Subject: Picking robot and crate carrier for a tomato greenhouse

Hello,

We fit out greenhouses, and a tomato grower we work for can no longer find enough pickers. He needs a harvester that runs on the heating pipes between the plants and picks with a six-axis arm, and a self-driving carrier that takes the fruit away in crates. We expect to order five pairs a year.

The pipes are 48.3 mm across and 500 mm apart, in one bay 550. Their tops lie 50 mm above the floor, which is level with the concrete aisle. The lane between the plants is 1,150 mm wide and the aisle 2.5 m, with a 100 mm guide tape. The harvester must cross to the next row under its own power. Both vehicles should reach 50 m/min, and neither may exceed 400 kg loaded.

Ripe fruit hangs 500 to 1,100 mm above the floor, up to 600 mm from the lane's centre. Bruised fruit cannot be sold. The arm must carry 5 kg on an ISO 9409-1-50-4-M6 face, as the grower will try other tools. His touch screens have VESA 75 holes.

The packing hall takes crates in fours. They measure 520 x 365 x 320 mm, weigh 20 kg full, and go onto a roller table 420 mm high.

The charging points give 48 V, and one charge should last an eight-hour shift. The air is humid, up to 35 °C, with misting. People work in the same aisle, so ISO 3691-4 applies.

We aim for €120,000 a pair. We understand that you are a usual special-machine builder: machining, sheet metal, welding, printing and assembly in house, with subcontractors for casting, moulding, forging, extrusion, gears, springs, circuit boards and coating.

Kind regards

## Design

## What the greenhouse fixes

- **Lane:** nothing may stand more than 575 mm from its centre.
- **Aisle:** each vehicle must turn into a row from 2.5 m of concrete.
- **Arm:** 5 kg at full stretch.
- **Carrier:** four crates, 80 kg, on a belt just above 420 mm.
- **Energy:** two 24 V 60 Ah batteries in series hold 2.88 kWh, or 360 W on average over eight hours.

## Choices that shape both vehicles

| Question | Chosen | Alternative | Why it loses |
|---|---|---|---|
| Chassis | one platform for both | one each | five of each a year; ten alike share jigs and spares, which the price needs |
| Steering | two driven wheels at mid-length | steered axle, 1.2 m wheelbase, 45° lock | half width 0.4 + radius 1.2 + wheelbase 1.2 = 2.8 m of aisle |
| Handing over fruit | basket that rises and tips | basket fixed at pouring height | its rear rim is 585 mm ahead of and 857 mm above the shoulder: 1,038 mm, beyond the 1,016 that arm and hand reach |
| Deck | 8 mm aluminium, 27 kg | 8 mm steel, 79 kg | the loaded harvester grows from about 355 to 407 kg |

## From concrete onto pipes

Rail treads hang 42 mm above the floor. A cone at each pipe's end lifts them 8 mm, so the floor wheels hang clear. The cone rises 1 in 7.5: a whole 355 kg vehicle needs 464 N, and the floor wheels give 2 x 34 N m / 0.1 m = 680 N.

The rear castor stands on a sprung swing. Its two springs are compressed 22 mm at about 14.3 N/mm each, so it yields above 630 N at its swivel, or 820 N at the trailing wheel, 115 mm from the pin. Its 4° swing gives that wheel 8 mm; with the front rail axle 8 mm up it needs 8 x 405 / 600 = 5.4 mm, so the floor wheels keep their load. That serves a nose-first entry. The harvester enters tail first, so its driven rear axle meets the cones first; it lifts the floor wheels, climbs by itself and then draws the front axle up. Each time half the weight needs 232 N, and it gives 329.

The nylon rail wheels have 70 mm treads and, with their set screws loosened, slide along keyed axles to suit either pipe spacing. One axle is driven: 23 N m / 0.07 m = 329 N, or 0.9 m/s².

## The height of the pour

The roller table sets the belt at 423 mm and the crates' rims at 743. The distributor's flap swings down to 748, just above them, which puts its shaft at 975 and the hopper's rim at 1,144. The basket's cradle starts at 451 mm; a 730 mm lift clears that rim by 37.

The basket takes one layer of twenty tomatoes, 5 kg. Lifted parts and fruit weigh about 25 kg, 245 N; the 20 x 10 ball screw and braked servo are rated for 700 N. The right guide leads. The left end floats 4 mm either way on a pin, so the welded columns need not be parallel.

Tilting takes 5 x 9.81 x 0.258 = 12.7 N m for the fruit and about 9 for the basket, against 30. Steel sheet of the same thickness would bring the total near 39, so the basket is aluminium. The worm drive locks itself.

## The arm, joint by joint

The lengths are 411 + 368 + 121 = 900 mm. At full stretch, with the load's centre 80 mm beyond the face, the shoulder carries 5 x 9.81 x 0.98 = 48 N m of load and about 91 of the arm's own weight: 139, against 140 rated and 204 peak. The elbow needs about 54 of the same 140. The wrist needs 5 x 9.81 x 0.2 = 10 N m for a load 80 mm beyond the face, against 39.

So two joint sizes serve six axes. Each has a frameless motor, a 100:1 strain wave gear, a crossed-roller bearing, a brake and two encoders. The large brake holds 2.4 x 100 = 240 N m.

Dowels carry torque between links. At 204 N m, two 6 mm dowels 40 mm apart take 5.1 kN each, and press on 5.9 mm of aluminium with 144 MPa; 6061-T6 yields near 276. A crank sets the forearm 129 mm aside so that the wrist can turn all round.

The hand grips the stalk in silicone pads and cuts above them. Each jaw servo's 4 N m peak gives at most 111 N at the blade's 36 mm lever; cutting trials must show whether that parts the stalks.

## Filling and unloading four crates

The distributor travels 3 x 370 = 1,110 mm on two guides by rack and pinion. With fruit it weighs about 15 kg, so 2 m/s² takes 30 N of its 160. The fruit asks at most 50 N x 0.21 m = 11 N m of the flap drive's 30.

At a friction of 0.3 the belt needs 235 N; the drum gives 8 N m / 0.026 m = 308 N. Two servo fingers hold the crates back. The crates push along the servos' axes, so they do not load their torque.

## Making ten platforms and five arms a year

No moulds or patterns pay at this number, so shapes come from sheet, bar, profile and powder.

| Pieces | Material | Process |
|---|---|---|
| Chassis, columns, lift beam | S235 | sawn or laser-cut, some bent, welded, coated |
| Skirts, column and top covers, cabinet shell | DC01 | laser-cut, bent where needed, coated |
| Decks, carriage plate | 6061-T6 | laser-cut, drilled, tapped |
| Sheets of basket and distributor | 5052-H32 | laser-cut, bent or welded where needed |
| Joint housings, necks, link tubes | 6061-T6 | turned, then drilled or milled |
| Cradle, drive block, pivot forks | 6061-T6 | milled from block |
| Rotor shafts | C45 | turned, flats milled, journals ground |
| Carrier frame | 6063-T6 profile | sawn, drilled |
| Rail wheels | PA6 | turned from cast tube |
| Joint caps, arm jacket | PA12 | sintered |
| Blade | 420 stainless | laser-cut, hardened, ground |
| Joint boards | FR4 | etched, populated |

Motors, gears, bearings, guides, batteries, scanners, castors and the belt are bought.

## Keeping cables dry and moving

Most deck cables pass membrane glands with 10 mm collars. The arm's harness runs from joint to joint through 12 mm bores. Energy chains serve the lift and the distributor. The cabinet has eaves, a gasket and filter vents.

## Building and servicing

Weld and coat the chassis; fit the harvester's bumper guides, then on both vehicles swing, axles, drives and batteries; then close deck and skirts. On the harvester follow the right column with its screw, the beam, the left column, the basket, the cabinet and the bench-built arm. The carrier gets its conveyor, frame and distributor. A battery slides out sideways once its side skirt, both its plugs and the four screws under it are off.

## Verdicts on the brief

- **Pipes, 500 and 550 mm:** met, with the wheels reset by hand for the 550 bay, where their treads end 323 mm from the centre on axles that reach 350; the rear axle's grip on wet cones is to be tested.
- **Lane:** met; the radio box reaches 503 mm from the centre, the carrier 446.
- **Aisle:** met; the larger turning circle is 1.98 m.
- **Tape and row change:** the carrier follows the tape. The harvester has the drives but no tape sensor; as it enters a row tail first, it needs one under each end, and a tape branch at each row. The sensors must look straight down, as the bumpers take the place that they have on the carrier. Finding the next row is to be tested.
- **50 m/min:** met on concrete, at 63. On pipes the drives give 66, but the stopping distance on wet ones is to be tested and may hold the speed lower.
- **400 kg:** to be tested by weighing; estimates are 355 and 350 loaded.
- **Fruit zone:** met on reach; the wrist joint lies at most 615 mm from the shoulder, of 779 possible.
- **5 kg:** to be tested; at full stretch the shoulder is at its rating, with estimated link masses. The links must be weighed, and lightened if they ask more than those 91 N m.
- **Tool face:** met in bolt circle, threads and recess; two fixed dowels stand 6 mm proud, so every tool needs holes for both. They must move to the hand's plate, and their press-fit holes in the face be reamed to 6 H7, which leaves the face flat for other tools. **VESA 75:** met, with four holes for M4 on a 75 mm square.
- **Bruising:** to be tested. Fruit falls at least 250 mm into the distributor, where the flap has foam but the sloping front has none, and more than 320 mm into an empty crate. The front needs foam too, and soft curtains must break both falls, the lower ones rising with the flap to clear the crates; trials with ripe fruit must show how many. Before that, the hand lets go of the stalk about 380 mm above the basket's mat; the arm must first lower the fruit into the basket.
- **Four crates, 420 mm table:** met in number and height; the belt is at 423. Its pull when wet is to be tested, and so is the last crate, which the belt lets go half-way onto the table. The table's first rollers must be driven to draw it in; can the hall provide that?
- **48 V:** missed, though the nominal voltages agree; to fill the two batteries, the points must reach about 58 V, so each vehicle needs a step-up charger behind its socket. **Eight hours:** to be tested; each vehicle's average draw must stay within 360 W, of which the harvester's computer, monitor and arm brakes can take 158.
- **35 °C and mist:** to be tested, with the arm's closed joints, its controller and the computer at full load.
- **ISO 3691-4:** to be tested. The basket's cradle stands 90 mm ahead of the front bumper, so a nose scanner watches 1.6 m ahead. Only one axle brakes on wet pipes; the stopping distance there must be measured and the speed held to what the scanners cover, even if that costs the 50 m/min. Behind, the harvester has only sonars and a bumper; it needs a second safety scanner there, beside the rail motor that fills the middle, to stop wheels and arm.
- **€120,000:** not costed; the parts list and the hours still have to be priced. The shared platform, two joint sizes and absence of moulds serve it.

Other trade-offs: the harvester must hand over after every twenty tomatoes, and the tilt drive relies on that count. Docked, only 9 mm separates its bumper from the carrier's tape sensor; this stays open until the stopping error is measured, and if the error comes near that gap, a sensor that looks straight down from under the chassis must replace this one, which cannot move back, as the scanner stands 2 mm behind it. The arm's supply gives 20 A, and 30 A or 1.44 kW at peak, so its joints cannot all work at full power. Developing our own arm for five a year is the largest risk.

The model that follows has none of the changes called for above. Those to the vehicles all hold up its release, and so does the hall's answer on the table's rollers.

design.py (build123d, millimetres) builds the pieces and their assembly, and ends with product, the parts list, where each made piece names the folder of its shop programs. Its other words: bodies: what moves as one, the first standing still; joins: how the copies of a body hold; joints: a tree, each at 0 in the pose drawn; stops: copies that meet at the end of a range; couples: gears, screws, belts and cables; springs: their two ends; cables: drawn only; order: each copy with the way it comes from, and how far; show: about six seconds of the product at work; stands: false if it is held, hung or bolted down; mounted: what a wall, door or bench holds; bends: pressed aside as the other moves; carries: the load of its use; yearly: how many are made in a year; spec: the ratings, loads, sizes and flows of such a product; drives: what moves each axis; tools: tool points with their payload. Part 1 of 7:

FILE: design.py
"""Greenhouse harvesting robot: a rail-borne tomato harvester with a six-axis arm, and the carrier that takes its fruit away."""

import functools
import math
from bisect import bisect
from contextlib import contextmanager
from itertools import accumulate
from types import SimpleNamespace

from build123d import *


# ---------------------------------------------------------------- sizes
# Each vehicle has its own frame: x across, y from its front face rearward, z up.

# Threads, keys and bought standard parts
PITCH = {3: 0.5, 4: 0.7, 5: 0.8, 6: 1.0, 8: 1.25}
CLEAR = {3: 3.4, 4: 4.5, 5: 5.5, 6: 6.6, 8: 9.0}
CAP_HEAD = {2: 3.8, 3: 5.5, 4: 7.0, 5: 8.5, 6: 10.0, 8: 13.0}
BUTTON_HEAD = {3: 5.7, 4: 7.6, 5: 9.5, 6: 10.5, 8: 14.0}
RIVET_NUTS = {4: (6.1, 9), 5: (7, 10), 6: (9, 12)}  # hole, and length once set
WASHERS = {4: (4.3, 9, 0.8), 5: (5.3, 20, 1.5), 6: (6.4, 18, 1.6), 8: (8.4, 24, 2)}  # wide enough to bridge a slot
KEYS = {25: (8, 4.0, 3.3), 14: (5, 3.0, 2.3), 12: (4, 2.5, 1.8)}  # DIN 6885: width, depth in the shaft, depth in the hub
BEARINGS = {"6804": (20, 32, 7), "6901": (12, 24, 6)}
SKIN = 1.5  # painted cover sheet
PASS_D, CLIP_AXIS = 32, 6.2  # cable holes in decks and chassis; height of a cable in its clip
GLAND_D, GLAND_H, GLAND_PCD = 36, 10, 16  # the collar that stands above a deck, and the circle that its cables lie on
CHAIN, CHAIN_END_L, CHAIN_END_T, CHAIN_END_BOLTS = 20, 36, 4, [(0, -8), (0, 8)]  # energy chains

# Greenhouse
GAUGE, PIPE_D, PIPE_WALL, PIPE_TOP = 500, 48.3, 3.2, 50  # the pipes lie on the aisle's own floor
PIPE_Y, SUPPORT_Y, SUPPORT_T = (-500, 2100), (-190, 800, 1790), 1.5  # a castor is off the floor before it comes to a support
RAMP_L, RAMP_TIP_D, RAMP_SPIGOT = 150, 10, 20  # a cone at each pipe's end lifts the rail wheel and leads its flange in
TAPE_W, TAPE_T, TAPE_Y = 100, 0.3, (-600, 1700)
TRAVEL = 550
HARVESTER_AT, HARVESTER_TURN = (-1150, 0), 8
CARRIER_AT, CARRIER_TURN = (1130, 380), -8
DOCK_GAP = 140  # between the vehicles' faces when the fruit is handed over

# Platform of both vehicles; z from the underside of its floor wheels
BASE_W, BASE_L = 790, 1600
BASE_MID = BASE_L / 2
DECK_Z, DECK_T = 255, 8
FRAME_X, FRAME_Z = BASE_W / 2 - SKIN, DECK_Z - DECK_T
TUBE, TUBE_WALL, TUBE_R = 40, 3, 4  # chassis
UNDER_Z, TUBE_X, TUBE_Z = FRAME_Z - TUBE, FRAME_X - TUBE / 2, FRAME_Z - TUBE / 2
LONG_TUBE_Y = (5, BASE_L - 5)
CROSS_TUBE_Y = (52, 700, 900, 1548)
WEB_X, WEB_Y, WEB_Z = (102, 110), (38, BASE_L - 38), 45
WEB_WINDOW_Y, WEB_WINDOW = (590, 800, 1010), (170, 90)
NOSE_Y, NOSE_W, NOSE_Z, NOSE_PASS_Z = (32, 38), 540, 110, 175
BAY_Y, BAY_L, BAY_Z, BAY_T, BAY_STRAP = (490, 1110), 380, 63, 4, 26
BAY_FLOOR = BAY_Z + BAY_T
BRACKET_X, BRACKET_W, BRACKET_T, BRACKET_Z = 322, 240, 6, 57
AXLE_Y, AXLE_Z, AXLE_D, AXLE_L = (200, 1400), 112, 25, 700  # running gear
TREAD_D, TREAD_W, FLANGE_D, FLANGE_W, WHEEL_FLOOR = 140, 70, 170, 12, 22
HUB_D, HUB_W, HUB_DISC_D, HUB_DISC_T, HUB_SPIGOT, WHEEL_PCD = 60, 18, 98, 10, 50, 78
FLANGE_X = GAUGE / 2 - 22  # the wheels slide on the axle for gauges from 400 to 600
BEARING_PITCH, BEARING_FLANGE = 75, 8
RAIL_DRIVE_BOLTS = [(y, z) for y in (-35, 125) for z in (-40, 40)]
FLOOR_WHEEL_D, FLOOR_WHEEL_X = 200, (337, 382)
FLOOR_DRIVE_D, FLOOR_DRIVE_BOLTS = 70, [(y, z) for y in (-42, 42) for z in (-30, 30)]
CASTOR_Y, CASTOR_H, CASTOR_D, CASTOR_TRAIL, CASTOR_PLATE_T = (430, 1170), 128, 100, 35, 8
CASTOR_BOLTS = [(x, y) for x in (-42, 42) for y in (-32, 32)]
# The rear castor stands on a sprung swing and gives way above 630 N, so that no hollow in the floor lifts the drive wheels
SWING_ARM, SWING_Z, SWING_ANGLE, SWING_LUG_T, SWING_PLAY = 150, 146, 4, 6, 1.5
SWING_PIN_HOLE, KEEPER_ARM, KEEPER_T = 14.4, 24, 3
SWING_SPRING_X, SPRING_BRIDGE_T, SPRING_SEAT_T, GUIDE_SHANK = 76, 8, 4, 12
CASTOR_SPRING = SimpleNamespace(wire=3.5, outer=27, coils=8, free=81)
BAY_X, MODULE_Y, MODULE_PITCH = 240, (-126, -42, 42, 126), 120
MODULES = {"Motor driver": (104, 72, 36), "Contactor": (96, 60, 62), "Converter": (104, 72, 42), "Safety relay": (100, 45, 85), "Vehicle controller": (104, 72, 30)}
BATTERY_POLES, POLE_SOCKET = [(-80, 90), (80, 90)], (20, 22)  # on its outer face, where a hand reaches them
BATTERY, BATTERY_BOLTS = (210, 320, 130), [(-85, -140), (-85, 140), (85, -110), (85, 110)]  # it fits one way round
DECK_SCREWS = [(x, y) for x in (-TUBE_X, TUBE_X) for y in (285, 650, 950, 1315)]
SKIRT_RETURN, END_SKIRT_SCREW_Y, SIDE_SKIRT_SCREW_Y = 150, (40, 120), (200, 600, 1000, 1400)
STRAP_SCREWS = [(side * (BAY_L - BAY_STRAP) / 2, 120) for side in (-1, 1)]
SONAR_PITCH, SONAR_D = 64, 16
# Laser scanners hang head down under brackets, and scan 73 above the floor
SCANNER_W, SCANNER_Z, SCANNER_HOLES = 80, 147, [(-33, -18), (33, -18)]
SENSOR_BOLTS, SENSOR_BRACKET, NOSE_SCANNER_Y = [(-32, 165), (32, 165)], (100, 76, 2), -10  # the bracket's width, reach and thickness

# Harvester; in its own frame the top of the deck lies at H_DECK
RAISED = PIPE_TOP - (AXLE_Z - TREAD_D / 2)  # on the pipes the floor wheels hang 8 clear, which is within the castor swing's give
H_DECK = 285
H_SKIRT_Z, H_SONARS = 95, [(x, 212) for x in (-244, 0, 244)]
BUMPER_W, BUMPER_Z, BUMPER_OUT, BUMPER_RETURN, BUMPER_T = 830, (92, 182), 55, 90, 2
# The bumper slides back on two sprung rods. A steel flag on each rod's tail leaves a safety switch in the first 3 mm
BUMPER_BOLTS, BUMPER_TRAVEL, BUMPER_ROD_D, ROD_PASS = [(-244, 140), (244, 140)], 30, 16, 26
BUSHING_D, BUSHING_L, BUSHING_FLANGE, BUSHING_T, BUSHING_PCD = 28, 37, 37, 6, 38  # LMK16
FLAG_D, FLAG_T, FLAG_GAP, BUMPER_SWITCH_X, BUMPER_SWITCH_H, BUMPER_SWITCH_HOLES = 90, 3, 2, 210, 16, [(0, -17), (0, 17)]
BUMPER_SPRING = SimpleNamespace(wire=1.6, outer=22, coils=7, free=80)
COLUMN_X, COLUMN_D, COLUMN_TOP = (195, 350), 250, 1270
CHANNEL_X, CHANNEL_T, FOOT_T, HEAD_T = 340, 4, 8, 10  # inside the columns
FOOT_BOLTS = [(x, y) for x in (215, 290) for y in (22, 228)]
COLUMN_CABLE, SERVO_WAY = (240, 205), 64
FRONT_SCREWS = [(236, 1209), (236, 670), (210, 480), (210, 416), (210, 352), (222, 302), (272, 302), (322, 302)]
LEFT_FRONT_SCREWS = [*FRONT_SCREWS, (272, 392)]
REAR_SCREWS = [(x, z) for x in (236, 310) for z in (385, H_DECK + COLUMN_TOP - 385)]
PANEL_X, PANEL_TOP, NOTCH_X, NOTCH_Z = 199, 500, (70, 175), 413
PANEL_SCREWS, SILL_SCREW = [(188, 480), (188, 416), (188, 352), (180, 302)], (0, 302)
SILL_BOLTS = [(-120, 11.5), (120, 11.5)]
LIFT, GUIDE_Y, GUIDE_Z, BLOCK_Z = 730, 170, (312, 1192), (352, 427)  # at the top the cradle clears the hopper's rim; lift
LIFT_BEAM_Z, RISER_L = (449, 489), 280
GUIDE_W, GUIDE_H, GUIDE_SEAT, BLOCK_H, BLOCK_W, BLOCK_L, BLOCK_PITCH = 15, 15, 10, 28, 34, 61, 26
GUIDE_PITCH, BLOCK_THREAD = 60, 5  # HGR15 rail, HGH15CA block
LIFT_GUIDE_SCREWS = list(range(GUIDE_Z[0] + 20, GUIDE_Z[1], GUIDE_PITCH))
BLOCK_X = CHANNEL_X - BLOCK_H
SLIDER_T, BUFFER_D, BUFFER_H = 8, 20, 15
SLIDER_X = BLOCK_X - SLIDER_T
# The right guide leads. On the left the beam floats on a pin, 4 to either side, so that the welded columns need not be parallel
LIFT_FLOAT, BEAM_END_T, FLOAT_PIN_L = 4, 6, 22
BUFFER_AT = (BLOCK_X - SLIDER_T / 2, GUIDE_Y)
# Each switch looks from 2 mm at a guide block's steel body, between its plastic end caps, over the last 8 mm of the stroke
SWITCH_Y, SWITCH_BEYOND, SWITCH_HOLES = 198, 12, [(0, -8), (0, 8)]
LIMIT_SWITCHES = [(SWITCH_Y, BLOCK_Z[0] - SWITCH_BEYOND), (SWITCH_Y, BLOCK_Z[1] + LIFT + SWITCH_BEYOND)]
LIFT_CLIP_X, LIFT_CLIP_Z, LIFT_CHAIN_AT = -214, (560, 760), (-266, 860)
SCREW_AT, SCREW_D, SCREW_LEAD, JOURNAL_D = (275, 108), 20, 10, 12
JOURNAL_L, DRIVE_END_D, DRIVE_END_L = 36, 10, 15  # screw end for an FK12 support, whose M12 x 1 lock nut passes over the drive end
STEADY_T, STEADY_SEAT, STEADY_BOLTS = 10, 24.02, [(0, -23), (0, 23)]  # G7: the 6901 bearing slides 2 up or down in the steady
STEADY_HOLE = 6.6  # wide, so that the steady lines up with the nut at the top of its stroke before it is screwed tight
DRIVE_BLOCK_Z, DRIVE_BLOCK_W, SUPPORT_SEAT, SERVO_SEAT = (365, 440), 64, 36, (50, 5)
COUPLING_Z, COUPLING_WINDOW = (13, 48), (30, 42)
DRIVE_BLOCK_BOLTS = [(SCREW_AT[1] + y, z) for y in (-20, 20) for z in (DRIVE_BLOCK_Z[0] + 15, DRIVE_BLOCK_Z[1] - 15)]
SERVO_PCD, SUPPORT_PCD, NUT_PCD, NUT_ANGLES = 70, 44, 47, (90, 135, 225, 270)  # 60 mm servo frame, FK12 support
CARRIAGE_Z, CARRIAGE_T, CARRIAGE_W, CARRIAGE_Y = 549, 15, 294, (-143, 190)
CARRIAGE_TOP = CARRIAGE_Z + CARRIAGE_T
CARRIAGE_BOLTS = [(x, GUIDE_Y) for x in (-120, -40, 40, 120)]
PIVOT_Y, PIVOT_Z, PIVOT_D, PIVOT_X, TILT = -108, 581, 14, 96, 120
FORK_W, FORK_R, LUG_W, LUG_R, BUSH_D, BUSH_FLANGE = 34, 16, 20, 12, 16, 1
FORK_BOLTS, FORK_TAIL, FORK_THROAT, LUG_PLATE = [(0, 38), (0, 52)], 60, (28, 5.5), (70, (10, 84), 10)
LUG_BOLTS = [(x, y) for x in (-24, 24) for y in (22, 72)]
WORM_W, WORM_R, WORM_DROP, WORM_BOLTS = 50, 26, 96, [(5, -60), (5, -84)]
CRADLE_W, CRADLE_Z, CRADLE_REAR, CRADLE_POCKET = 78, 473, -70, (WORM_W + 0.1, 8, 10.5)
CRADLE_BOLTS = [(x, y) for x in (-33, 33) for y in (-128, -82)]
CRADLE_COVER_SCREWS, CRADLE_CABLE = [(x, CRADLE_Z + 9 + 17 * k) for x in (-32, 32) for k in range(4)], (-14, 538)
REST_AT, REST_D = (0, 140), 40
BASKET_X, BASKET_Y, BASKET_Z, BASKET_T = (-150, 186), (-110, 410), (624, 912), 2  # for one layer of twenty tomatoes, 5 kg: its walls only catch what drops in
MOUTH_T, MAT_T = 3, 6  # foam mats in basket and distributor
DOOR_W, DOOR_Z, DOOR_T = 326, (629, 886), 3
BASKET_MID = sum(BASKET_X) / 2
HINGE_X, HINGE_Y, HINGE_Z, HINGE_W = [BASKET_MID + 134 * k for k in (-1, 0, 1)], -115, 890, 36
HINGE_SCREWS = (11, 13, -14)  # half pitch, heights on the frame and on the door
SERVO, SERVO_AXIS, HORN_D, HORN_H, HORN_PITCH = (36, 50, 36), 18, 18, 5.2, 11
SERVO_SIDE_HOLES, SERVO_REAR_HOLES = [(y, -18) for y in (-22, 8)], [(-11, -24), (11, 10)]
LATCH_AT = (BASKET_X[0] - SERVO[0] / 2, BASKET_Y[0] + 0.4, 777)  # its lever passes 0.8 in front of the strike pad
LATCH_COVER_X, LATCH_COVER_Z, LATCH_COVER_REAR, LATCH_CABLE = -193, (678, 815), -30, (LATCH_AT[0], -86)  # it ends well ahead of the column
STRIKE_X, STRIKE_H = (-138, -28), 30
CRATE = (520, 365, 320)
SHELF_W, SHELF_Y, SHELF_Z, SHELF_T = 580, (430, 815), 514, 2
SHELF_RIM, SHELF_RAIL_X = 25, CRATE[0] / 2 + 5  # the crate stands inside a rim
SHELF_BOLTS = [(x, y) for x in (-308, 308) for y in (460, 785)]
CONTROLLER_Y, CONTROLLER_BOLTS = 610, [(x, y) for x in (-235, 235) for y in (-80, 80)]
SHELF_STOP, SHELF_SOCKET, SHELF_KEY, STOP_PITCH, SWITCH_HOLE = (520, 465), (600, 350), (470, 380), 44, 22.3
ARM_Y, ARM_Z, PEDESTAL_D, PEDESTAL_WALL = 995, 630, 140, 4
PEDESTAL_BOLTS = [(x, y) for x in (-97, 97) for y in (-55, 55)]
CABINET_W, CABINET_Y, CABINET_TOP, CABINET_T, LID_T = 330, (1330, 1580), 958, 2, 3
CABINET_BOLTS = [(x, y) for x in (-128, 128) for y in (1360, 1505)]
CABINET_MOUTH, LINTEL_H, CABINET_EAVES, GASKET_T, DOOR_GAP = 270, 26, 16, 3, 2  # the cabinet's rear is sealed against drip and mist
CABINET_DOOR_SCREWS = [(x, z) for x in (-148, 148) for z in (303, 515, 728, 940)]
VENT_W, VENT_HOLE, VENT_PITCH, VENT_Z = 150, 120, 136, (420, 820)
COMPUTER_Y, COMPUTER_BOLTS = 1475, [(-112, 0), (112, 0)]
STOP_AT, MONITOR_POST_AT, MONITOR_Z, MONITOR = (-110, 1400), (13, 1480), 1121, (300, 15, 192)
VESA = [(x, z) for x in (-37.5, 37.5) for z in (-37.5, 37.5)]  # VESA 75
POLE_AT, POLE, POLE_TOP, POLE_FOOT_T = (-373, 370), 40, 1500, 15
POLE_BOLTS, POLE_TIE_Z = [(-338, 335), (-338, 405)], 500
STAY_T, STAY_BOLTS = 3, [(-270, 225), (-325, 225)]
GREY_BOX_X, GREY_BOX_D, GREY_BOX_Z, GREY_BOX_BOLT_Z, LOCK_AT = (-503, -353), 90, (985, 1269), (1030, 1225), (-474, 1127)
SOCKET_PASS, CONTROLLER_PASS, CABINET_PASS, POLE_PASS, MONITOR_CABLE = (266, 560), (0, 770), (0, 1370), (-305, 370), (-60, 1512)
ARM_PASS, COLUMN_PASS = (0, ARM_Y), (-COLUMN_CABLE[0], COLUMN_CABLE[1])
H_DECK_PASSES = {SOCKET_PASS: (7, 5, 4), CONTROLLER_PASS: (9, 9, 5), CABINET_PASS: (6, 5, 2, 5), POLE_PASS: (5,), ARM_PASS: (9, 2), COLUMN_PASS: (7, 4, 4)}  # and their cables

# Arm: lengths between axes, and the angles in which it is parked
SHOULDER_H, UPPER_ARM, FOREARM, WRIST, ROLL_AT = 155, 411, 368, 121, 200
YAW, RAISE, ELBOW, ROLL, BEND, SPIN = 47, 28, 136.5, 74, 45, 22
ARM_FOOT_D, ARM_FOOT_T, ARM_FOOT_PCD = 184, 12, 162
# The two joint sizes; depths run from the output face into the joint.
LARGE = SimpleNamespace(
    name="large", gear=25, flange_r=48, flange_t=14, rim_screw=6, out_screw=6, out_pcd=48, out_len=25,
    unit_r=54, race_r=34, race_end=34, spline_r=32, unit_end=60, unit_screw=5, unit_pcd=95, unit_seat=25, unit_len=45, pilot_r=40,
    r=56, flat=50, end=130, bore_r=40, stator=(70, 100), gap_r=24, disc=104, brake_r=29, shield_r=50, cap_screw=4, cap_pcd=90, way_r=34.5,
    neck_r=52, neck_foot=33, neck_h=23, neck_floor=7, pad_screw=6, pad_pitch=33, pad_len=16, pad_way=12, pad_way_d=16, neck_bore=15,
    dowel=6, dowel_pitch=40, dowel_len=16)
SMALL = SimpleNamespace(
    name="small", gear=17, flange_r=34, flange_t=10, rim_screw=4, out_screw=4, out_pcd=34, out_len=16,
    unit_r=40, race_r=24, race_end=26, spline_r=22, unit_end=46, unit_screw=4, unit_pcd=70, unit_seat=19, unit_len=35, pilot_r=29,
    r=41, flat=37, end=98, bore_r=30, stator=(56, 74), gap_r=17, disc=77, brake_r=22.5, shield_r=41, cap_screw=3, cap_pcd=73, way_r=25.5,
    neck_r=38, neck_foot=23.5, neck_h=20, neck_floor=5, pad_screw=4, pad_pitch=22, pad_len=12, pad_way=9, pad_way_d=13, neck_bore=10.5,
    dowel=4, dowel_pitch=28, dowel_len=10)
# Both sizes share bearings, shaft and cable tube; the harness's plugs pass through the tube and the end shield's slots
ROTOR_BEARING, ROTOR_D, ROTOR_BORE, CABLE_TUBE_D, JOINT_WALL, WAY_SLOT = "6804", 23, 16, 14, 9, (6.6, 13.6)
WAVE_FLATS, BRAKE_FLATS, PILOT_H, PILOT_WALL, OUT_SPIGOT_D, OUT_SPIGOT_H, TUBE_BUSH_L = 18.6, 21, 3, 4, 20, 8, 10
BOARD_R, BOARD_HOLE, BOARD_PCD, BOARD_T, BOARD_GAP, BOARD_NOTCH, CAP_H = 32, 15, 56, 1.6, 7, 24, 34
READER_D, READER_Z, READER_PCD, READER_ANGLES = 26, (5, 7), 21, (90, 195, 345)  # the output encoder's head, above the board
CLAMP_Z, CLAMP_SCREW_AT = (8.6, 13), (9.5, 3)  # the slit hub of the output encoder's ring, and the seat of its screw
PRELOAD_T, RING_RELIEF = 1, 0.5  # room behind and before the rear bearing's floating outer ring
MAGNET_R, MAGNET_Z, MAGNET_GAP = 16, (2, 6), 2.2  # the rotor encoder's ring, behind the end shield, and the way from its rim to the middle of its chip
for j in (LARGE, SMALL):
    j.pad, j.socket, j.back = (j.unit_end + j.end) / 2, j.flange_t - 1, j.end + JOINT_WALL
    j.board, j.reach, j.mouth = j.back + BOARD_GAP, j.flat + j.neck_h, j.end + 2  # the end shield's pilot goes 2 into the housing's mouth
    j.dowel_seat, j.dowel_slip = round(j.dowel - 0.02, 2), round(j.dowel + 0.03, 2)  # dowels carry the torque from link to link; the screws only hold
    j.pad_screws = [(a * j.pad_pitch / 2, b * j.pad_pitch / 2) for a in (-1, 1) for b in (-1, 1)]
    j.jacket_screws = (j.pad - j.pad_pitch / 2, j.pad + j.pad_pitch / 2)
SLIP = 0.02  # what a spigot's radius lacks of its socket's
RIM_ANGLES, DOWEL_ANGLES, CABLE_TUBE_WALL = (45, 135, 225, 315), (90, 270), 1
KNUCKLE_PAD, KNUCKLE_END, KNUCKLE_ROOM = 26, 63, 44
UPPER_OFFSET, UPPER_TUBE, UPPER_BORE = LARGE.pad + KNUCKLE_PAD, UPPER_ARM - 2 * LARGE.reach, 84
UPPER_JACKET_X = (UPPER_ARM / 2 - 85, UPPER_ARM / 2 + 85)
WRIST_X, CRANK_DROP, CRANK_T, CRANK_R, CRANK_WAIST = FOREARM - ROLL_AT, SMALL.reach + SMALL.pad, 29, 40, 44
FOREARM_TUBE, FOREARM_BORE = WRIST_X - SMALL.reach - CRANK_T + 2 * SMALL.socket, 60
TOOL_H, TOOL_PCD, TOOL_PILOT = WRIST - SMALL.pad, 50, 31.5  # ISO 9409-1-50-4-M6
JACKET_T = 2
SHOULDER_JACKET = [(-70, -70, 70, -86, 57, 5), (10, -70, 70, -86, 57, 5), (45, -66, 66, -83, 57, 4), (84, -60, 60, -64, 57, 2.6)]
UPPER_JACKET = [(-72, -72, 72, 61, 172, 5), (15, -72, 72, 61, 174, 5), (80, -64, 64, 61, 181, 3), (140, -57, 57, 64, 177, 2.6), (205.5, -63, 63, 61, 182, 2.6),
                (271, -57, 57, 64, 177, 2.6), (331, -64, 64, 61, 181, 3), (396, -72, 72, 61, 174, 5), (483, -72, 72, 61, 172, 5)]
ELBOW_JACKET = [(-70, -70, 70, -86, 57, 5), (10, -72, 72, -86, 57, 5), (60, -70, 70, -79, 58, 3.4), (100, -74, 74, -66, 58, 2.8), (140, -66, 66, -60, 56, 2.6), (180, -68, 68, -62, 58, 2.6)]
FOREARM_JACKET = [(-16, -54, 54, -182, 60, 3.4), (25, -58, 58, -186, 62, 3.4), (60, -53, 53, -183, 60, 3.4), (100, -59, 59, -203, 65, 3.8), (150, -59, 59, -213, 67, 4), (227, -59, 59, -213, 67, 4)]
WRIST_SWEEP = (82, 48)  # radius and half height that the wrist turns in

# Hand: z along the tool's axis from the flange, y toward the camera
HAND_T, HAND_D, HAND_TONGUE, HAND_NECK, HAND_BLOCK = 6, 84, 62, 30, 82
CAMERA, CAMERA_Y, CAMERA_PITCH = (90, 25, 25), 93, 45
RIB_W, RIB_H, RIB_SCREWS, HAND_WAY_Y = 24, 7, [(7, 72), (-7, -37.5)], 60
JAW_X, JAW_Y, JAW_TIP, JAW_L, JAW_OPEN, JAW_BITE = SERVO[0] / 2, -77, 58, 48, 40, 1  # the jaws go on past shut, into pads and anvil
JAW_Z, JAW_BASE_T, JAW_HUB_R, PAD_T, PAD_W, ANVIL_W = HAND_T + SERVO[2] + HORN_H, 12, 12, 5, 12, 9
BLADE_Y, BLADE_T, BLADE_Z, BLADE_W, BLADE_SCREW_X = -36, 1, (16, 46), 19, -3.5
BLADE_SCREW_Z = (23, 39)

# Carrier; z from the floor
C_SKIRT_Z, C_SONARS, NOSE_NOTCH_W, EARTH_SCREW = 56, [(-280, 146), (280, 146)], 108, (-345, 68)
TAPE_SENSOR_W, TAPE_SENSOR_H, TAPE_SENSOR_Y, TAPE_SENSOR_PITCH, TAPE_CABLE = 66, 60, (-76, -52), 84, (47, 110)
# The front scanner looks out under the tape sensor. The two at the rear corners stand just outside the flanks, and see along them
CORNER_SCANNER_AT, CORNER_BRACKET_X, CORNER_BRACKET_T, CORNER_BOLTS, CORNER_CABLE = (400, -45), (325, 440), 3, [(340, 170), (378, 170)], (372, 125)
SKID_W, SKID_Y, SKID_H = 47, (55, 95), 50
PROFILE, CORE_D = 30, 6.8  # slot 8 profile
STATION_Y = (15, 540, 1060, 1585)
POST_X, BEARER_X, BEAM_Z, BEAM_W = 355, 250, 820, 800
TIE_L, TIE_Z, BEARER_Z = 2 * POST_X - PROFILE, DECK_Z + 1.5 * PROFILE, DECK_Z + 2.5 * PROFILE
FENCE_X, FENCE_Z, FENCE_Y = POST_X - PROFILE, 620, (61, BASE_L)
GATE_AT, GATE_L, GATE_T = (305, 654), 94, 5
ROLLER_Y, ROLLER_Z, ROLLER_D, BELT_T, BELT_W = (70, 1540), 395, 52, 2, 510
CONVEYOR_X, CONVEYOR_T, CONVEYOR_BOLT_Y = BEARER_X + PROFILE / 2, 8, (120, 800, 1480)
BED_Y, BED_T, BED_SCREWS = (105, 1505), 3, [(y, 398) for y in (160, 805, 1450)]
CRATE_Y, CRATE_PITCH = 60, 370
RUN = 3 * CRATE_PITCH
TRACK_X, TRACK_Z, TRACK_T = (290, 398), BEAM_Z + PROFILE, 10
TRACK_TOP = TRACK_Z + TRACK_T
RUNNER_X, RUNNER_Y = 330, (130, 300)  # under the top covers
RUN_GUIDE_Y = (RUNNER_Y[0] - 30, RUNNER_Y[1] + RUN + 30)
RUN_GUIDE_SCREWS = list(range(RUN_GUIDE_Y[0] + 40, RUN_GUIDE_Y[1] - GUIDE_PITCH // 2, GUIDE_PITCH))
RUN_BUFFER_X = RUNNER_X + 12
RUN_BUFFER_Y = (RUNNER_Y[0] - (BLOCK_L + BUFFER_D) / 2, RUNNER_Y[1] + RUN + (BLOCK_L + BUFFER_D) / 2)
RACK_X, RACK_Y, RACK_H, RACK_BOLT_Y, PINION_D = (293, 308), (370, 1570), 15.5, (420, 790, 1160, 1520), 36
PINION_AT, PINION_BOLT, RUN_SHAFT_D = (405, TRACK_TOP + RACK_H + PINION_D / 2 + 0.1), 18, 12
PINION_HUB_D, PINION_HUB_X, MESH_SET, RUN_NOSE_HOLE = 28, (RACK_X[1], RACK_X[1] + 12), 2, 35  # the servo slides 2 up or down in slots to set the backlash
TOP_COVER_Z, TOP_COVER_LIP, TOP_COVER_SCREW_Y = 972, 928, (150, 600, 1000, 1450)
HOPPER_W, HOPPER_SIDE_T, HOPPER_T = 440, 3, 2
HOPPER_FRONT = [(-40, 1144), (-40, 1098), (70, 901), (70, 792)]
HOPPER_BACK, HOPPER_EAR = [(376, 1144), (376, 1088), (266, 1020)], (435, 778, 1000)
HOPPER_RIM_SCREWS = [(-172, 1130), (172, 1130)]
# The flap is the hopper's sloping floor. It hangs so high that its edge never dips into a crate
FLAP_AT, FLAP_L, FLAP_RISE, FLAP_T, FLAP_SLOPE, FLAP_OPEN = (290, 975), 230, 30, 3, 30, 55
FLAP_LUG_X, FLAP_LUG_BOLTS = (-155, 205), (-36, -22)
MAST_X, MAST_D, MAST_TOP, STALK_X = -187, 16, 1312, -140
STALK = [(-121, 1116), (-100, 1174), (-168, 1243)]
C_STOP_Z, DECK_KEY, DECK_SOCKET = 390, (-315, 390), (-315, 460)
JOINT_PLATE_X, JOINT_PLATE_T, TRACK_END_SCREW_X = (310, POST_X), 4, (305, 385)
WING_BAR_X, WING_BAR_Y, WING_BAR_H, WING_BAR_SCREW_X = (230, 286), (108, 124), (32, 16), (241, 258, 275)
GATE_PASS, LEFT_GATE_PASS, DRUM_PASS, REAR_PASS, MAST_PASS, TRACK_PASS = (300, 600), (-300, 600), (135, 290), (-300, 1480), (-200, 1400), (378, 1530)
TRACK_CHAIN_Y, WING_CHAIN_Y, RUN_CHAIN_R = 780, 200, 44
C_DECK_PASSES = {GATE_PASS: (5, 4), LEFT_GATE_PASS: (4,), DRUM_PASS: (4,), REAR_PASS: (6, 5), MAST_PASS: (5, 4, 4)}  # and their cables

YELLOW, BLUE, SKY, RED, NAVY = "#e6c619 paint", "#1c7ccb paint", "#3d93d6 paint", "#a8141e paint", "#20243c paint"
WHITE, DARK, BRIGHT, PADDING = "#e6e6e8 paint", "#26272b paint", "aluminium", "#d9d9d4 plastic"
STEEL, SHEET_STEEL, ALU, SHEET_ALU, PROFILE_ALU = "mild steel S235", "steel DC01", "aluminium 6061-T6", "aluminium 5052-H32", "aluminium 6063-T6"

# ---------------------------------------------------------------- features
# A place across an axis is (y, z) for X, (x, z) for Y and (x, y) for Z.
CUT = Mode.SUBTRACT
PLANES = {"X": Plane.YZ, "Y": Plane.XZ, "Z": Plane.XY}


def toward(way):
    """The unit vector of "+X", "-Z" and so on."""
    return Vector(*[(way[-1] == a) * (-1 if way[0] == "-" else 1) for a in "XYZ"])


def spot(axis, place, level):
    u, v = place
    return Vector({"X": (level, u, v), "Y": (u, level, v), "Z": (u, v, level)}[axis[-1]])


def about(size, middle=0):
    return middle - size / 2, middle + size / 2


def ring(pcd, angles, centre=(0, 0)):
    return [(centre[0] + pcd / 2 * math.cos(math.radians(a)), centre[1] + pcd / 2 * math.sin(math.radians(a))) for a in angles]


def shifted(places, by):
    return [(u + by[0], v + by[1]) for u, v in places]


def flipped(places, side=-1):
    return [(side * u, v) for u, v in places]


def across(axis, level):
    return Plane(origin=toward(axis) * level, x_dir=PLANES[axis].x_dir, z_dir=PLANES[axis].z_dir)


def raised(sketch, axis, span, mode):
    extrude(sketch, span[1] - span[0], dir=toward(axis), mode=mode)


def prism(axis, corners, span, radius=0, mode=Mode.ADD):
    """An outline extruded along an axis."""
    with BuildSketch(across(axis, span[0])) as outline:
        Polygon(*corners, align=None)
        if radius:
            fillet(outline.vertices(), radius)
    raised(outline.sketch, axis, span, mode)


def slab(axis, u, v, span, radius=0, mode=Mode.ADD):
    """A rectangle extruded along an axis."""
    (u0, u1), (v0, v1) = sorted(u), sorted(v)
    prism(axis, [(u0, v0), (u1, v0), (u1, v1), (u0, v1)], span, radius, mode)


def block(x, y, z, mode=Mode.ADD):
    slab("Z", x, y, z, mode=mode)


def rods(axis, places, d, span, mode=Mode.ADD):
    with BuildSketch(across(axis, span[0])) as circles:
        with Locations(*places):
            Circle(d / 2)
    raised(circles.sketch, axis, span, mode)


def rod(axis, d, span, place=(0, 0), mode=Mode.ADD):
    rods(axis, [place], d, span, mode)


def holes(axis, places, d, span):
    """Plain holes, or tapped ones if d is a thread's size."""
    rods(axis, places, d, span, CUT)


def windows(axis, places, size, span, radius=0):
    with BuildSketch(across(axis, span[0])) as openings:
        with Locations(*places):
            RectangleRounded(*size, radius) if radius else Rectangle(*size)
    raised(openings.sketch, axis, span, CUT)


def turned(profile, mode=Mode.ADD, at=Plane.XY):
    """An outline (r, z) revolved about the z axis of a plane."""
    with BuildSketch(Plane(at.origin, x_dir=at.x_dir, z_dir=-at.y_dir)) as section:
        Polygon(*profile, align=None)
    revolve(section.sketch, Axis(at.origin, at.z_dir), mode=mode)


def blind_thread(mouth, way, size, depth):
    """A tapped hole with its tap drill two pitches deeper."""
    core, floor = (size - PITCH[size]) / 2, depth + 2 * PITCH[size]
    turned([(0, -1), (size / 2, -1), (size / 2, depth), (core, depth), (core, floor), (0, floor + 0.6 * core)], CUT, Plane(mouth, z_dir=way))


def tapped(way, places, level, size, depth):
    """Blind tapped holes that run along way from a face."""
    for place in places:
        blind_thread(spot(way, place, level), toward(way), size, depth)


def outward(angle):
    return Vector(*ring(2, [angle])[0], 0)


def radial_holes(angles, z, d, radii, centre=(0, 0)):
    for a in angles:
        turned([(0, radii[0]), (d / 2, radii[0]), (d / 2, radii[1]), (0, radii[1])], CUT, Plane((*centre, z), z_dir=outward(a)))


def folded(axis, line, t, span, radius=1):
    """Sheet along a middle line, bent at its corners with an inside radius of so many thicknesses."""
    points = [Vector(*p) for p in line]
    ways = [(b - a).normalized() for a, b in zip(points, points[1:])]
    lefts = [Vector(-w.Y, w.X) for w in ways]
    mitres = [lefts[0], *((a + b) / (1 + a.dot(b)) for a, b in zip(lefts, lefts[1:])), lefts[-1]]
    sides = {s: [p + m * (s * t / 2) for p, m in zip(points, mitres)] for s in (1, -1)}
    with BuildSketch(across(axis, span[0])) as strip:
        Polygon(*sides[-1], *sides[1][::-1], align=None)
        for s, side in sides.items():
            for corner, a, b in zip(side[1:-1], ways, ways[1:]):
                fillet(strip.vertices().sort_by_distance(corner)[0], t * (radius if a.cross(b).Z * s > 0 else radius + 1))
    raised(strip.sketch, axis, span, Mode.ADD)


def keyed_bore(axis, d, span, place=(0, 0)):
    """A bore with its keyway toward the second coordinate."""
    width, _, depth = KEYS[d]
    holes(axis, [place], d, span)
    slab(axis, about(width, place[0]), (place[1], place[1] + d / 2 + depth), span, mode=CUT)


def key_bar(d, span):
    """A parallel key along x, on top of a shaft."""
    width, sunk, proud = KEYS[d]
    block(span, about(width), (d / 2 - sunk, d / 2 + proud - 0.3))


def threads(way, places, level, size, depth, male=False, pitch=None):
    """What a bought part lists of its threads."""
    return [{"male": male, "d": size, "pitch": pitch or PITCH[size], "from": list(spot(way, p, level)), "to": list(spot(way, p, level) + toward(way) * depth)} for p in places]


# ---------------------------------------------------------------- list of pieces
PIECES, MAKERS = {}, {}


def made(name, material, finish, *sizes, **words):
    def listed(maker):
        PIECES[name] = {"folder": name.lower().replace(" ", "_"), "material": material, "finish": finish, **words}
        MAKERS[name] = functools.partial(maker, *sizes)
        return maker
    return listed


def bought(name, what, finish, grams=None, *sizes, **words):
    def listed(maker):
        PIECES[name] = {"bought": what, "finish": finish, **({"grams": grams} if grams else {}), **words}
        MAKERS[name] = functools.partial(maker, *sizes)
        return maker
    return listed


# ---------------------------------------------------------------- standard parts
def make_cap_screw(d, length):
    with BuildPart() as screw:
        r = CAP_HEAD[d] / 2
        turned([(0, -length), (d / 2, -length), (d / 2, 0), (r, 0), (r, 0.9 * d), (r - 0.1 * d, d), (0, d)])
        prism("Z", ring(0.92 * d, range(0, 360, 60)), (0.45 * d, d), mode=CUT)
    return screw.part


def make_button_screw(d, length):
    with BuildPart() as screw:
        r, h = BUTTON_HEAD[d] / 2, 0.55 * d
        turned([(0, -length), (d / 2, -length), (d / 2, 0), (r, 0), (r, 0.15 * h), (0.8 * r, 0.62 * h), (0.42 * r, h), (0, h)])
        prism("Z", ring(0.68 * d, range(0, 360, 60)), (0.4 * h, h), mode=CUT)
    return screw.part


def make_set_screw(d, length):
    with BuildPart() as screw:
        turned([(0, -length), (0.4 * d, -length), (d / 2, 0.1 * d - length), (d / 2, 0), (0, 0)])
        prism("Z", ring(0.58 * d, range(0, 360, 60)), (-0.4 * length, 0), mode=CUT)
    return screw.part


SCREWS = {"Cap": ("ISO4762", make_cap_screw, "blackened steel"), "Button": ("ISO7380", make_button_screw, "stainless steel"), "Set": ("ISO4026", make_set_screw, "blackened steel")}


@bought("Lock nut M6", "ISO7040 M6", "stainless steel")
def make_lock_nut():
    with BuildPart() as nut:
        prism("Z", ring(10 / math.cos(math.radians(30)), range(0, 360, 60)), (0, 5.2))
        turned([(0, 5.2), (4.7, 5.2), (4, 7), (0, 7)])
        holes("Z", [(0, 0)], 6, (0, 7))
    return nut.part


def make_rivet_nut(d):
    """Flush with the face that it is set in; the bulge behind the wall is left out"""
    hole, length = RIVET_NUTS[d]
    with BuildPart() as nut:
        turned([(CLEAR[d] / 2, 0), (hole / 2, 0), (hole / 2, -length), (d / 2, -length), (d / 2, -3), (CLEAR[d] / 2, -3)])
    return nut.part


for size, grams in ((4, 1.1), (5, 1.3), (6, 3)):
    bought(f"Rivet nut M{size}", f"blind rivet nut M{size}, knurled, flush head, steel", "zinc steel", grams, size,
           threads=threads("-Z", [(0, 0)], -3, size, RIVET_NUTS[size][1] - 3))(make_rivet_nut)


@bought("Washer M4", "ISO7089 M4", "stainless steel", None, 4)
@bought("Washer M5", "wide washer 5.3 x 20 x 1.5, stainless", "stainless steel", 3.4, 5)
@bought("Washer M6", "wide washer 6.4 x 18 x 1.6, DIN 9021, stainless", "stainless steel", 2.8, 6)
@bought("Washer M8", "wide washer 8.4 x 24 x 2, DIN 9021, stainless", "stainless steel", 6.3, 8)
def make_washer(d):
    bore, outside, t = WASHERS[d]
    with BuildPart() as washer:
        rod("Z", outside, (0, t))
        holes("Z", [(0, 0)], bore, (0, t))
    return washer.part


@bought("Sealing washer", "bonded sealing washer 8 x 16 x 1.5, stainless with EPDM", "stainless steel", 1.4, 8.1, 16, 1.5)
@bought("Door spacer", "spacer washer 4.3 x 10 x 2, stainless", "stainless steel", 1, 4.3, 10, DOOR_GAP)
@bought("Flag spacer", "spacer sleeve 8.4 x 24 x 12, stainless", "stainless steel", 37, 8.4, 24, BUMPER_SWITCH_H + FLAG_GAP - BUSHING_T)
def make_spacer(bore, outside, t):
    with BuildPart() as spacer:
        rod("Z", outside, (0, t))
        holes("Z", [(0, 0)], bore, (0, t))
    return spacer.part


@bought("Slot nut", "T-slot nut M8 for slot 8 profile, steel", "zinc steel", 13, threads=threads("-Z", [(0, 0)], -2.2, 8, 6.4))
def make_slot_nut():
    """z from the profile's face."""
    half = [(7.9, -2.2), (7.9, -5.1), (4.5, -8.6)]
    with BuildPart() as nut:
        prism("Y", half + flipped(half[::-1]), about(22))
        holes("Z", [(0, 0)], 8, (-9, 0))
    return nut.part


def make_grommet(hole, wall):
    with BuildPart() as grommet:
        turned([(hole / 2 - 2, -wall), (hole / 2 + 0.02, -wall), (hole / 2 + 0.02, 0), (hole / 2 + 2, 0), (hole / 2 + 2, 1.5), (hole / 2 - 2, 1.5)])
    return grommet.part


for hole, wall in ((10, 2), (12, 2), (16, 2), (22, 10), (RUN_NOSE_HOLE, 3), (PASS_D, 8)):
    bought(f"Grommet {hole}", f"push-in cable grommet for a {hole} mm hole, EPDM", "black rubber", hole / 8, hole, wall)(make_grommet)


def gland_ways(place, cables):
    """Where the cables go through a deck gland."""
    return ring(GLAND_PCD * (len(cables) > 1), range(0, 360, 360 // len(cables)), place)


def gland_name(cables):
    return "Deck gland " + " ".join(map(str, cables))


def make_deck_gland(cables):
    """Its collar keeps the water on the deck out, and its membrane closes round each cable."""
    bore, seat = PASS_D / 2 - 2, PASS_D / 2 + 0.02
    with BuildPart() as gland:
        turned([(bore, -DECK_T), (seat, -DECK_T), (seat, 0), (GLAND_D / 2, 0), (GLAND_D / 2, GLAND_H - 2), (GLAND_D / 2 - 2, GLAND_H), (0, GLAND_H), (0, GLAND_H - 3), (bore, GLAND_H - 3)])
        for place, d in zip(gland_ways((0, 0), cables), cables):
            holes("Z", [place], d, (0, GLAND_H))
    return gland.part


for cables in (*H_DECK_PASSES.values(), *C_DECK_PASSES.values()):
    bought(gland_name(cables), f"membrane cable entry for a {PASS_D} mm hole, EPDM, IP66, pierced for {' + '.join(map(str, cables))} mm", "black rubber", 8, cables)(make_deck_gland)


@bought("Chain end", f"end bracket of an energy chain {CHAIN} x {CHAIN}, with strain relief, nylon", "black plastic", 7)
def make_chain_end():
    """The chain leaves it toward -y."""
    front = -CHAIN_END_L / 2
    with BuildPart() as end:
        block(about(CHAIN + 4), about(CHAIN_END_L), (0, CHAIN_END_T))
        block(about(CHAIN + 4), (front, front + 5), (0, CHAIN))
        block(about(CHAIN - 4), about(CHAIN_END_L), (CHAIN_END_T, CHAIN - 3), CUT)
        holes("Z", CHAIN_END_BOLTS, CLEAR[4], (0, CHAIN_END_T))
    return end.part


def make_spring(spring, fitted):
    with BuildPart() as coil:
        rod("Z", spring.outer, (0, fitted))
        holes("Z", [(0, 0)], spring.outer - 2 * spring.wire, (0, fitted))
    return coil.part


@bought("Cable clip", "self-adhesive cable clip for two 8 mm cables, nylon", "black plastic", 3)
def make_cable_clip():
    """The cables run along y."""
    with BuildPart() as clip:
        slab("Z", about(26), about(26), (0, 2), 3)
        block(about(23), about(10), (2, 2 * CLIP_AXIS))
        block(about(19), about(10), (2, 2 * CLIP_AXIS - 2), CUT)
    return clip.part


def make_bearing_ring(number, inner):
    bore, outside, width = BEARINGS[number]
    race = bore + 0.32 * (outside - bore)
    with BuildPart() as part:
        rod("Z", race if inner else outside, (0, width))
        holes("Z", [(0, 0)], bore if inner else race + 0.4, (0, width))
    return part.part


for number in BEARINGS:
    bought(f"Bearing {number} inner ring", f"BEARING {number}", "steel", None, number, True)(make_bearing_ring)
    bought(f"Bearing {number} outer ring", f"BEARING {number}", "steel", None, number, False)(make_bearing_ring)


@bought("Axle", "keyed shaft 25 h9 x 700, keyway DIN 6885", "steel", 2530, AXLE_D, AXLE_L)
@bought("Tilt shaft", "stainless keyed shaft 14 h9 x 230, keyway DIN 6885", "stainless steel", 250, PIVOT_D, 230)
@bought("Flap shaft", "stainless keyed shaft 14 h9 x 450, keyway DIN 6885", "stainless steel", 490, PIVOT_D, 450)
def make_keyed_shaft(d, length):
    width, sunk, _ = KEYS[d]
    with BuildPart() as shaft:
        rod("X", d - 0.04, about(length))
        chamfer(shaft.edges().filter_by(GeomType.CIRCLE), 0.6)
        block(about(length), about(width), (d / 2 - sunk, d), CUT)
    return shaft.part


@bought("Wheel key", "parallel key DIN 6885 8x7x50", "steel", 22, AXLE_D, 50)
@bought("Lug key", "parallel key DIN 6885 5x5x18", "steel", 3.5, PIVOT_D, 18)
def make_key(d, length):
    with BuildPart() as key:
        key_bar(d, about(length))
    return key.part


@bought("Buffer", "rubber buffer 20 x 15 with M6 stud", "black rubber", 9, threads=threads("-Z", [(0, 0)], 0, 6, 8, True))
def make_buffer():
    with BuildPart() as buffer:
        turned([(0, -8), (3, -8), (3, 0), (BUFFER_D / 2, 0), (BUFFER_D / 2, BUFFER_H), (0, BUFFER_H)])
    return buffer.part


@bought("Basket rest", "rubber buffer 40 x 60 with M8 stud", "black rubber", 105, threads=threads("-Z", [(0, 0)], 0, 8, 13, True))
def make_basket_rest():
    """Takes the basket's weight off the worm while the fruit is gathered."""
    height = BASKET_Z[0] - CARRIAGE_TOP
    with BuildPart() as rest:
        turned([(0, -13), (4, -13), (4, 0), (REST_D / 2, 0), (REST_D / 2, height - 2), (REST_D / 2 - 2, height), (0, height)])
    return rest.part


@bought("Lift guide", "profile rail HGR15 x 880", "steel", 1280, GUIDE_Z, LIFT_GUIDE_SCREWS)
@bought("Run guide", "profile rail HGR15 x 1340", "steel", 1940, RUN_GUIDE_Y, RUN_GUIDE_SCREWS)
def make_guide(span, screws):
    w = GUIDE_W / 2
    half = [(w, 0), (w, 6), (w - 2, 8), (w - 2, 10), (w, 12), (w, GUIDE_H)]
    with BuildPart() as guide:
        prism("Y", half + flipped(half[::-1]), span)
        holes("Z", [(0, y) for y in screws], CLEAR[4], (0, GUIDE_H))
        holes("Z", [(0, y) for y in screws], 7.5, (GUIDE_SEAT, GUIDE_H))
    return guide.part


BLOCK_BOLTS = [(x, y) for x in about(BLOCK_PITCH) for y in about(BLOCK_PITCH)]


@bought("Guide block", "ball guide block HGH15CA", "steel", 180, threads=threads("-Z", BLOCK_BOLTS, BLOCK_H, 4, BLOCK_THREAD))
def make_guide_block():
    w = GUIDE_W / 2 + 0.05
    half = [(w, 0), (w, 6.05), (w - 2, 8.05), (w - 2, 9.95), (w, 11.95), (w, GUIDE_H + 0.05)]
    with BuildPart() as runner:
        block(about(BLOCK_W), about(BLOCK_L), (4.3, BLOCK_H))
        prism("Y", half + flipped(half[::-1]), about(BLOCK_L), mode=CUT)
        holes("Z", BLOCK_BOLTS, 4, (BLOCK_H - BLOCK_THREAD, BLOCK_H))
    return runner.part


SMART_SERVO = "geared smart servo 24 V, 4 N m, with absolute encoder and bus driver"
SERVO_THREADS = (threads("-X", SERVO_SIDE_HOLES, SERVO[0] / 2, 3, 7) + threads("+X", SERVO_SIDE_HOLES, -SERVO[0] / 2, 3, 7)
                 + threads("+Z", SERVO_REAR_HOLES, -SERVO[2], 3, 7))
HORN_HOLES = [(x, 0) for x in about(HORN_PITCH)]


@bought("Servo case", SMART_SERVO, "black plastic", 120, threads=SERVO_THREADS)
@bought("Gate servo case", SMART_SERVO + ", metal case", BRIGHT, 130, threads=SERVO_THREADS)
def make_servo_case():
    w, h, depth = SERVO
    with BuildPart() as case:
        slab("Z", about(w), (SERVO_AXIS - h, SERVO_AXIS), (-depth, 0), 2)
        holes("Z", [(0, 0)], 10.1, (-8, 0))
        holes("X", SERVO_SIDE_HOLES, 3, (w / 2 - 7, w / 2))
        holes("X", SERVO_SIDE_HOLES, 3, (-w / 2, 7 - w / 2))
        holes("Z", SERVO_REAR_HOLES, 3, (-depth, 7 - depth))
    return case.part


@bought("Servo horn", SMART_SERVO, BRIGHT, 6, threads=threads("-Z", HORN_HOLES, HORN_H, 3, 5))
@bought("Gate servo horn", SMART_SERVO + ", metal case", BRIGHT, 6, threads=threads("-Z", HORN_HOLES, HORN_H, 3, 5))
def make_servo_horn():
    with BuildPart() as horn:
        turned([(0, -7.9), (5, -7.9), (5, 0.2), (HORN_D / 2, 0.2), (HORN_D / 2, HORN_H), (0, HORN_H)])
        holes("Z", HORN_HOLES, 3, (0.2, HORN_H))
    return horn.part


WORM_DRIVE = "worm geared motor 24 V 100 W, 50:1 after a planetary stage, self-locking, 60 N m at stall, with encoder and bus driver"
WORM_MOTOR = (0, -30)

@bought("Worm gearmotor", WORM_DRIVE, DARK, 1700, threads=threads("-X", WORM_BOLTS, WORM_W / 2, 5, 10) + threads("+X", WORM_BOLTS, -WORM_W / 2, 5, 10))
def make_worm_gearmotor():
    with BuildPart() as case:
        rod("X", 2 * WORM_R, about(WORM_W))
        block(about(WORM_W), (-16, WORM_R), (-WORM_DROP, 0))
        rod("Y", 46, (WORM_R, 156), WORM_MOTOR)
        holes("X", [(0, 0)], 25.1, about(WORM_W))
        holes("X", [(0, 0)], 40.2, about(12.2))
        holes("X", WORM_BOLTS, 5, (WORM_W / 2 - 10, WORM_W / 2))
        holes("X", WORM_BOLTS, 5, (-WORM_W / 2, 10 - WORM_W / 2))
    return case.part


@bought("Worm wheel", WORM_DRIVE, "steel", 200)
def make_worm_wheel():
    with BuildPart() as wheel:
        rod("X", 25, about(WORM_W))
        rod("X", 40, about(12))
        holes("X", [(0, 0)], PIVOT_D, about(WORM_W))
        key_bar(PIVOT_D, about(40))
    return wheel.part


@bought("Bush", "flanged polymer plain bush 14 x 16 x 6", "#3a3a3c plastic", 0.7, 6)
@bought("Flap bush", "flanged polymer plain bush 14 x 16 x 4", "#3a3a3c plastic", 0.5, 4)
def make_bush(length):
    """z from the face that its flange lies on. Its bore is given as it is once pressed in."""
    with BuildPart() as bush:
        rod("Z", 22, (0, BUSH_FLANGE))
        rod("Z", BUSH_D + 0.06, (BUSH_FLANGE - length, 0))
        holes("Z", [(0, 0)], PIVOT_D + 0.1, about(2 * length))
    return bush.part


STOP_HOLES = [(0, v) for v in about(STOP_PITCH)]


@bought("Stop box", "emergency stop station, two channels", "#e0b010 plastic", 150, threads=threads("+Z", STOP_HOLES, 0, 5, 12))
def make_stop_box():
    with BuildPart() as box:
        slab("Z", about(65), about(65), (0, 50), 6)
        holes("Z", STOP_HOLES, 5, (0, 12))
        holes("Z", [(0, 0)], 22, (35, 50))
    return box.part


@bought("Stop box button", "emergency stop station, two channels", "#c8141e plastic", 25)
def make_stop_box_button():
    with BuildPart() as button:
        turned([(0, 35), (11, 35), (11, 62), (19, 64), (19, 71), (12, 75), (0, 76)])
    return button.part


@bought("Crate", "harvest crate 520 x 365 x 320, HDPE", "#d88a14 plastic", 2100, prop=True)
def make_crate():
    w, d, h = CRATE
    rib, wall = 10, 2.5
    courses = (18, 104, 188, 272, 288, 304, h - 2)
    mesh = [(u, v) for k, v in enumerate((-27, -9, 9, 27)) for u in ((-18, 0, 18) if k % 2 else (-9, 9))]
    long_panels = [(x, z) for x in (-154, -83, 83, 154) for z in (61, 146, 230)] + [(-24, 61), (24, 61)]
    short_panels = [(y, z) for y in (-100, -33, 33, 100) for z in (61, 146)]
    with BuildPart() as crate:
        slab("Z", about(w - 2 * rib), about(d - 2 * rib), (0, h), 18)
        for z in courses:
            slab("Z", about(w), about(d), (z - 2, z + 2), 24)
        for x in (-228, -208, -190, -118, -48, 48, 118, 190, 208, 228):
            block(about(4, x), about(d), (courses[0], h))
        for y in (-150, -133, 133, 150):
            block(about(w), about(4, y), (courses[0], h))
        for y in (-d / 2, d / 2):
            block(about(92), about(2 * rib, y), (courses[2] - 3, courses[2] + 3), CUT)
        slab("Z", about(w - 2 * (rib + wall)), about(d - 2 * (rib + wall)), (wall, h), 16, CUT)
        windows("Y", [p for panel in long_panels for p in shifted(mesh if abs(panel[0]) > 30 else [m for m in mesh if abs(m[0]) < 18], panel)], (11, 12), about(d))
        windows("X", [p for panel in short_panels for p in shifted(mesh, panel)], (11, 12), about(w))
        windows("X", [(0, 245)], (110, 34), about(w), 14)
    return crate.part


# ---------------------------------------------------------------- greenhouse
@made("Heating pipe", STEEL, "zinc steel")
def make_heating_pipe():
    with BuildPart() as pipe:
        rod("Y", PIPE_D, PIPE_Y)
        holes("Y", [(0, 0)], PIPE_D - 2 * PIPE_WALL, PIPE_Y)
    return pipe.part


def ramp_profile():
    """z from the pipe's end."""
    r, spigot = PIPE_D / 2, PIPE_D / 2 - PIPE_WALL - 0.25
    return [(0, -RAMP_SPIGOT), (spigot - 1, -RAMP_SPIGOT), (spigot, 1 - RAMP_SPIGOT), (spigot, 0), (r, 0), (r, 5), (RAMP_TIP_D / 2, RAMP_L), (0, RAMP_L)]


@made("Pipe ramp", STEEL, "zinc steel")
def make_pipe_ramp():
    """Its tip lies 11 under the tread of a rail wheel that comes along the floor; it rises 1 in 7.5."""
    with BuildPart() as ramp:
        turned(ramp_profile())
    return ramp.part


@bought("Pipe support", "flat pipe rail support, gauge 500, galvanised steel", "zinc steel", 330)
def make_pipe_support():
    middle = PIPE_TOP - PIPE_D / 2
    with BuildPart() as support:
        block(about(GAUGE + 100), about(40), (0, SUPPORT_T))
        for x in about(GAUGE):
            block(about(30, x), about(20), (SUPPORT_T, middle - 16))
        holes("Y", [(x, middle) for x in about(GAUGE)], PIPE_D, about(40))
    return support.part


@bought("Guide tape", "floor guide tape 100 wide", "#d8b81e plastic", 90)
def make_guide_tape():
    with BuildPart() as tape:
        block(about(TAPE_W), TAPE_Y, (0, TAPE_T))
    return tape.part


# ---------------------------------------------------------------- platform
def square_tube(axis, span):
    slab(axis, about(TUBE), about(TUBE), span, TUBE_R)
    slab(axis, about(TUBE - 2 * TUBE_WALL), about(TUBE - 2 * TUBE_WALL), span, TUBE_R - TUBE_WALL, CUT)


SKIRT_TUBE_Y = sorted([*END_SKIRT_SCREW_Y, *SIDE_SKIRT_SCREW_Y, *(BASE_L - y for y in END_SKIRT_SCREW_Y)])
TUBE_SKIN = (TUBE / 2 - TUBE_WALL, TUBE / 2)


@made("Long tube", STEEL, DARK)
def make_long_tube():
    with BuildPart() as tube:
        square_tube("Y", LONG_TUBE_Y)
        holes("Z", [(0, y) for x, y in DECK_SCREWS if x > 0], RIVET_NUTS[6][0], TUBE_SKIN)
        holes("X", [(y, 0) for y in SKIRT_TUBE_Y], RIVET_NUTS[5][0], TUBE_SKIN)
    return tube.part


@made("Cross tube", STEEL, DARK)
def make_cross_tube():
    with BuildPart() as tube:
        square_tube("X", about(2 * (FRAME_X - TUBE)))
    return tube.part


BEARING_BOLTS = [(y, 0) for y in about(BEARING_PITCH)]
SWING_AT, KEEPER_SCREW = (CASTOR_Y[1] + SWING_ARM, SWING_Z), (CASTOR_Y[1] + SWING_ARM, SWING_Z + KEEPER_ARM)


@made("Web", STEEL, DARK)
def make_web():
    t, (front, rear) = (0, WEB_X[1] - WEB_X[0]), WEB_Y
    with BuildPart() as web:
        prism("X", [(front, UNDER_Z), (front, NOSE_Z), (front + 95, WEB_Z), (rear, WEB_Z), (rear, UNDER_Z)], t)
        for y in AXLE_Y:
            holes("X", [(y, AXLE_Z)], AXLE_D + 7, t)
            holes("X", shifted(BEARING_BOLTS, (y, AXLE_Z)), 8, t)
        holes("X", shifted(RAIL_DRIVE_BOLTS, (AXLE_Y[1], AXLE_Z)), CLEAR[8], t)
        holes("X", [SWING_AT], SWING_PIN_HOLE, t)
        holes("X", [KEEPER_SCREW], 6, t)
        windows("X", [(y, 135) for y in WEB_WINDOW_Y], WEB_WINDOW, t, 20)
    return web.part


BUSHING_BOLTS = [p for place in BUMPER_BOLTS for p in ring(BUSHING_PCD, RIM_ANGLES, place)]
BUMPER_SWITCHES = [(x, BUMPER_BOLTS[0][1]) for x in about(2 * BUMPER_SWITCH_X)]
BUMPER_SWITCH_SCREWS = [p for place in BUMPER_SWITCHES for p in shifted(BUMPER_SWITCH_HOLES, place)]


@made("Nose plate", STEEL, DARK)
def make_nose_plate():
    with BuildPart() as plate:
        slab("Y", about(NOSE_W), (NOSE_Z, UNDER_Z), NOSE_Y, 3)
        holes("Y", BUMPER_BOLTS, BUSHING_D + 0.3, NOSE_Y)
        holes("Y", BUSHING_BOLTS + BUMPER_SWITCH_SCREWS, 4, NOSE_Y)
        holes("Y", SENSOR_BOLTS, 6, NOSE_Y)
        holes("Y", [(0, NOSE_PASS_Z)], PASS_D, NOSE_Y)
    return plate.part


@made("Wheel cheek", STEEL, DARK)
def make_wheel_cheek():
    with BuildPart() as cheek:
        block((WEB_X[1], BRACKET_X - BRACKET_T), about(BRACKET_T), (BAY_Z, UNDER_Z))
    return cheek.part


@made("Wheel plate", STEEL, DARK)
def make_wheel_plate():
    wall = (BRACKET_X - BRACKET_T, BRACKET_X)
    with BuildPart() as bracket:
        block(wall, about(BRACKET_W), (BRACKET_Z, UNDER_Z))
        holes("X", [(0, FLOOR_WHEEL_D / 2)], FLOOR_DRIVE_D + 1, wall)
        holes("X", shifted(FLOOR_DRIVE_BOLTS, (0, FLOOR_WHEEL_D / 2)), 6, wall)
    return bracket.part


MODULE_HOLES = [(x, 0) for x in about(MODULE_PITCH)]
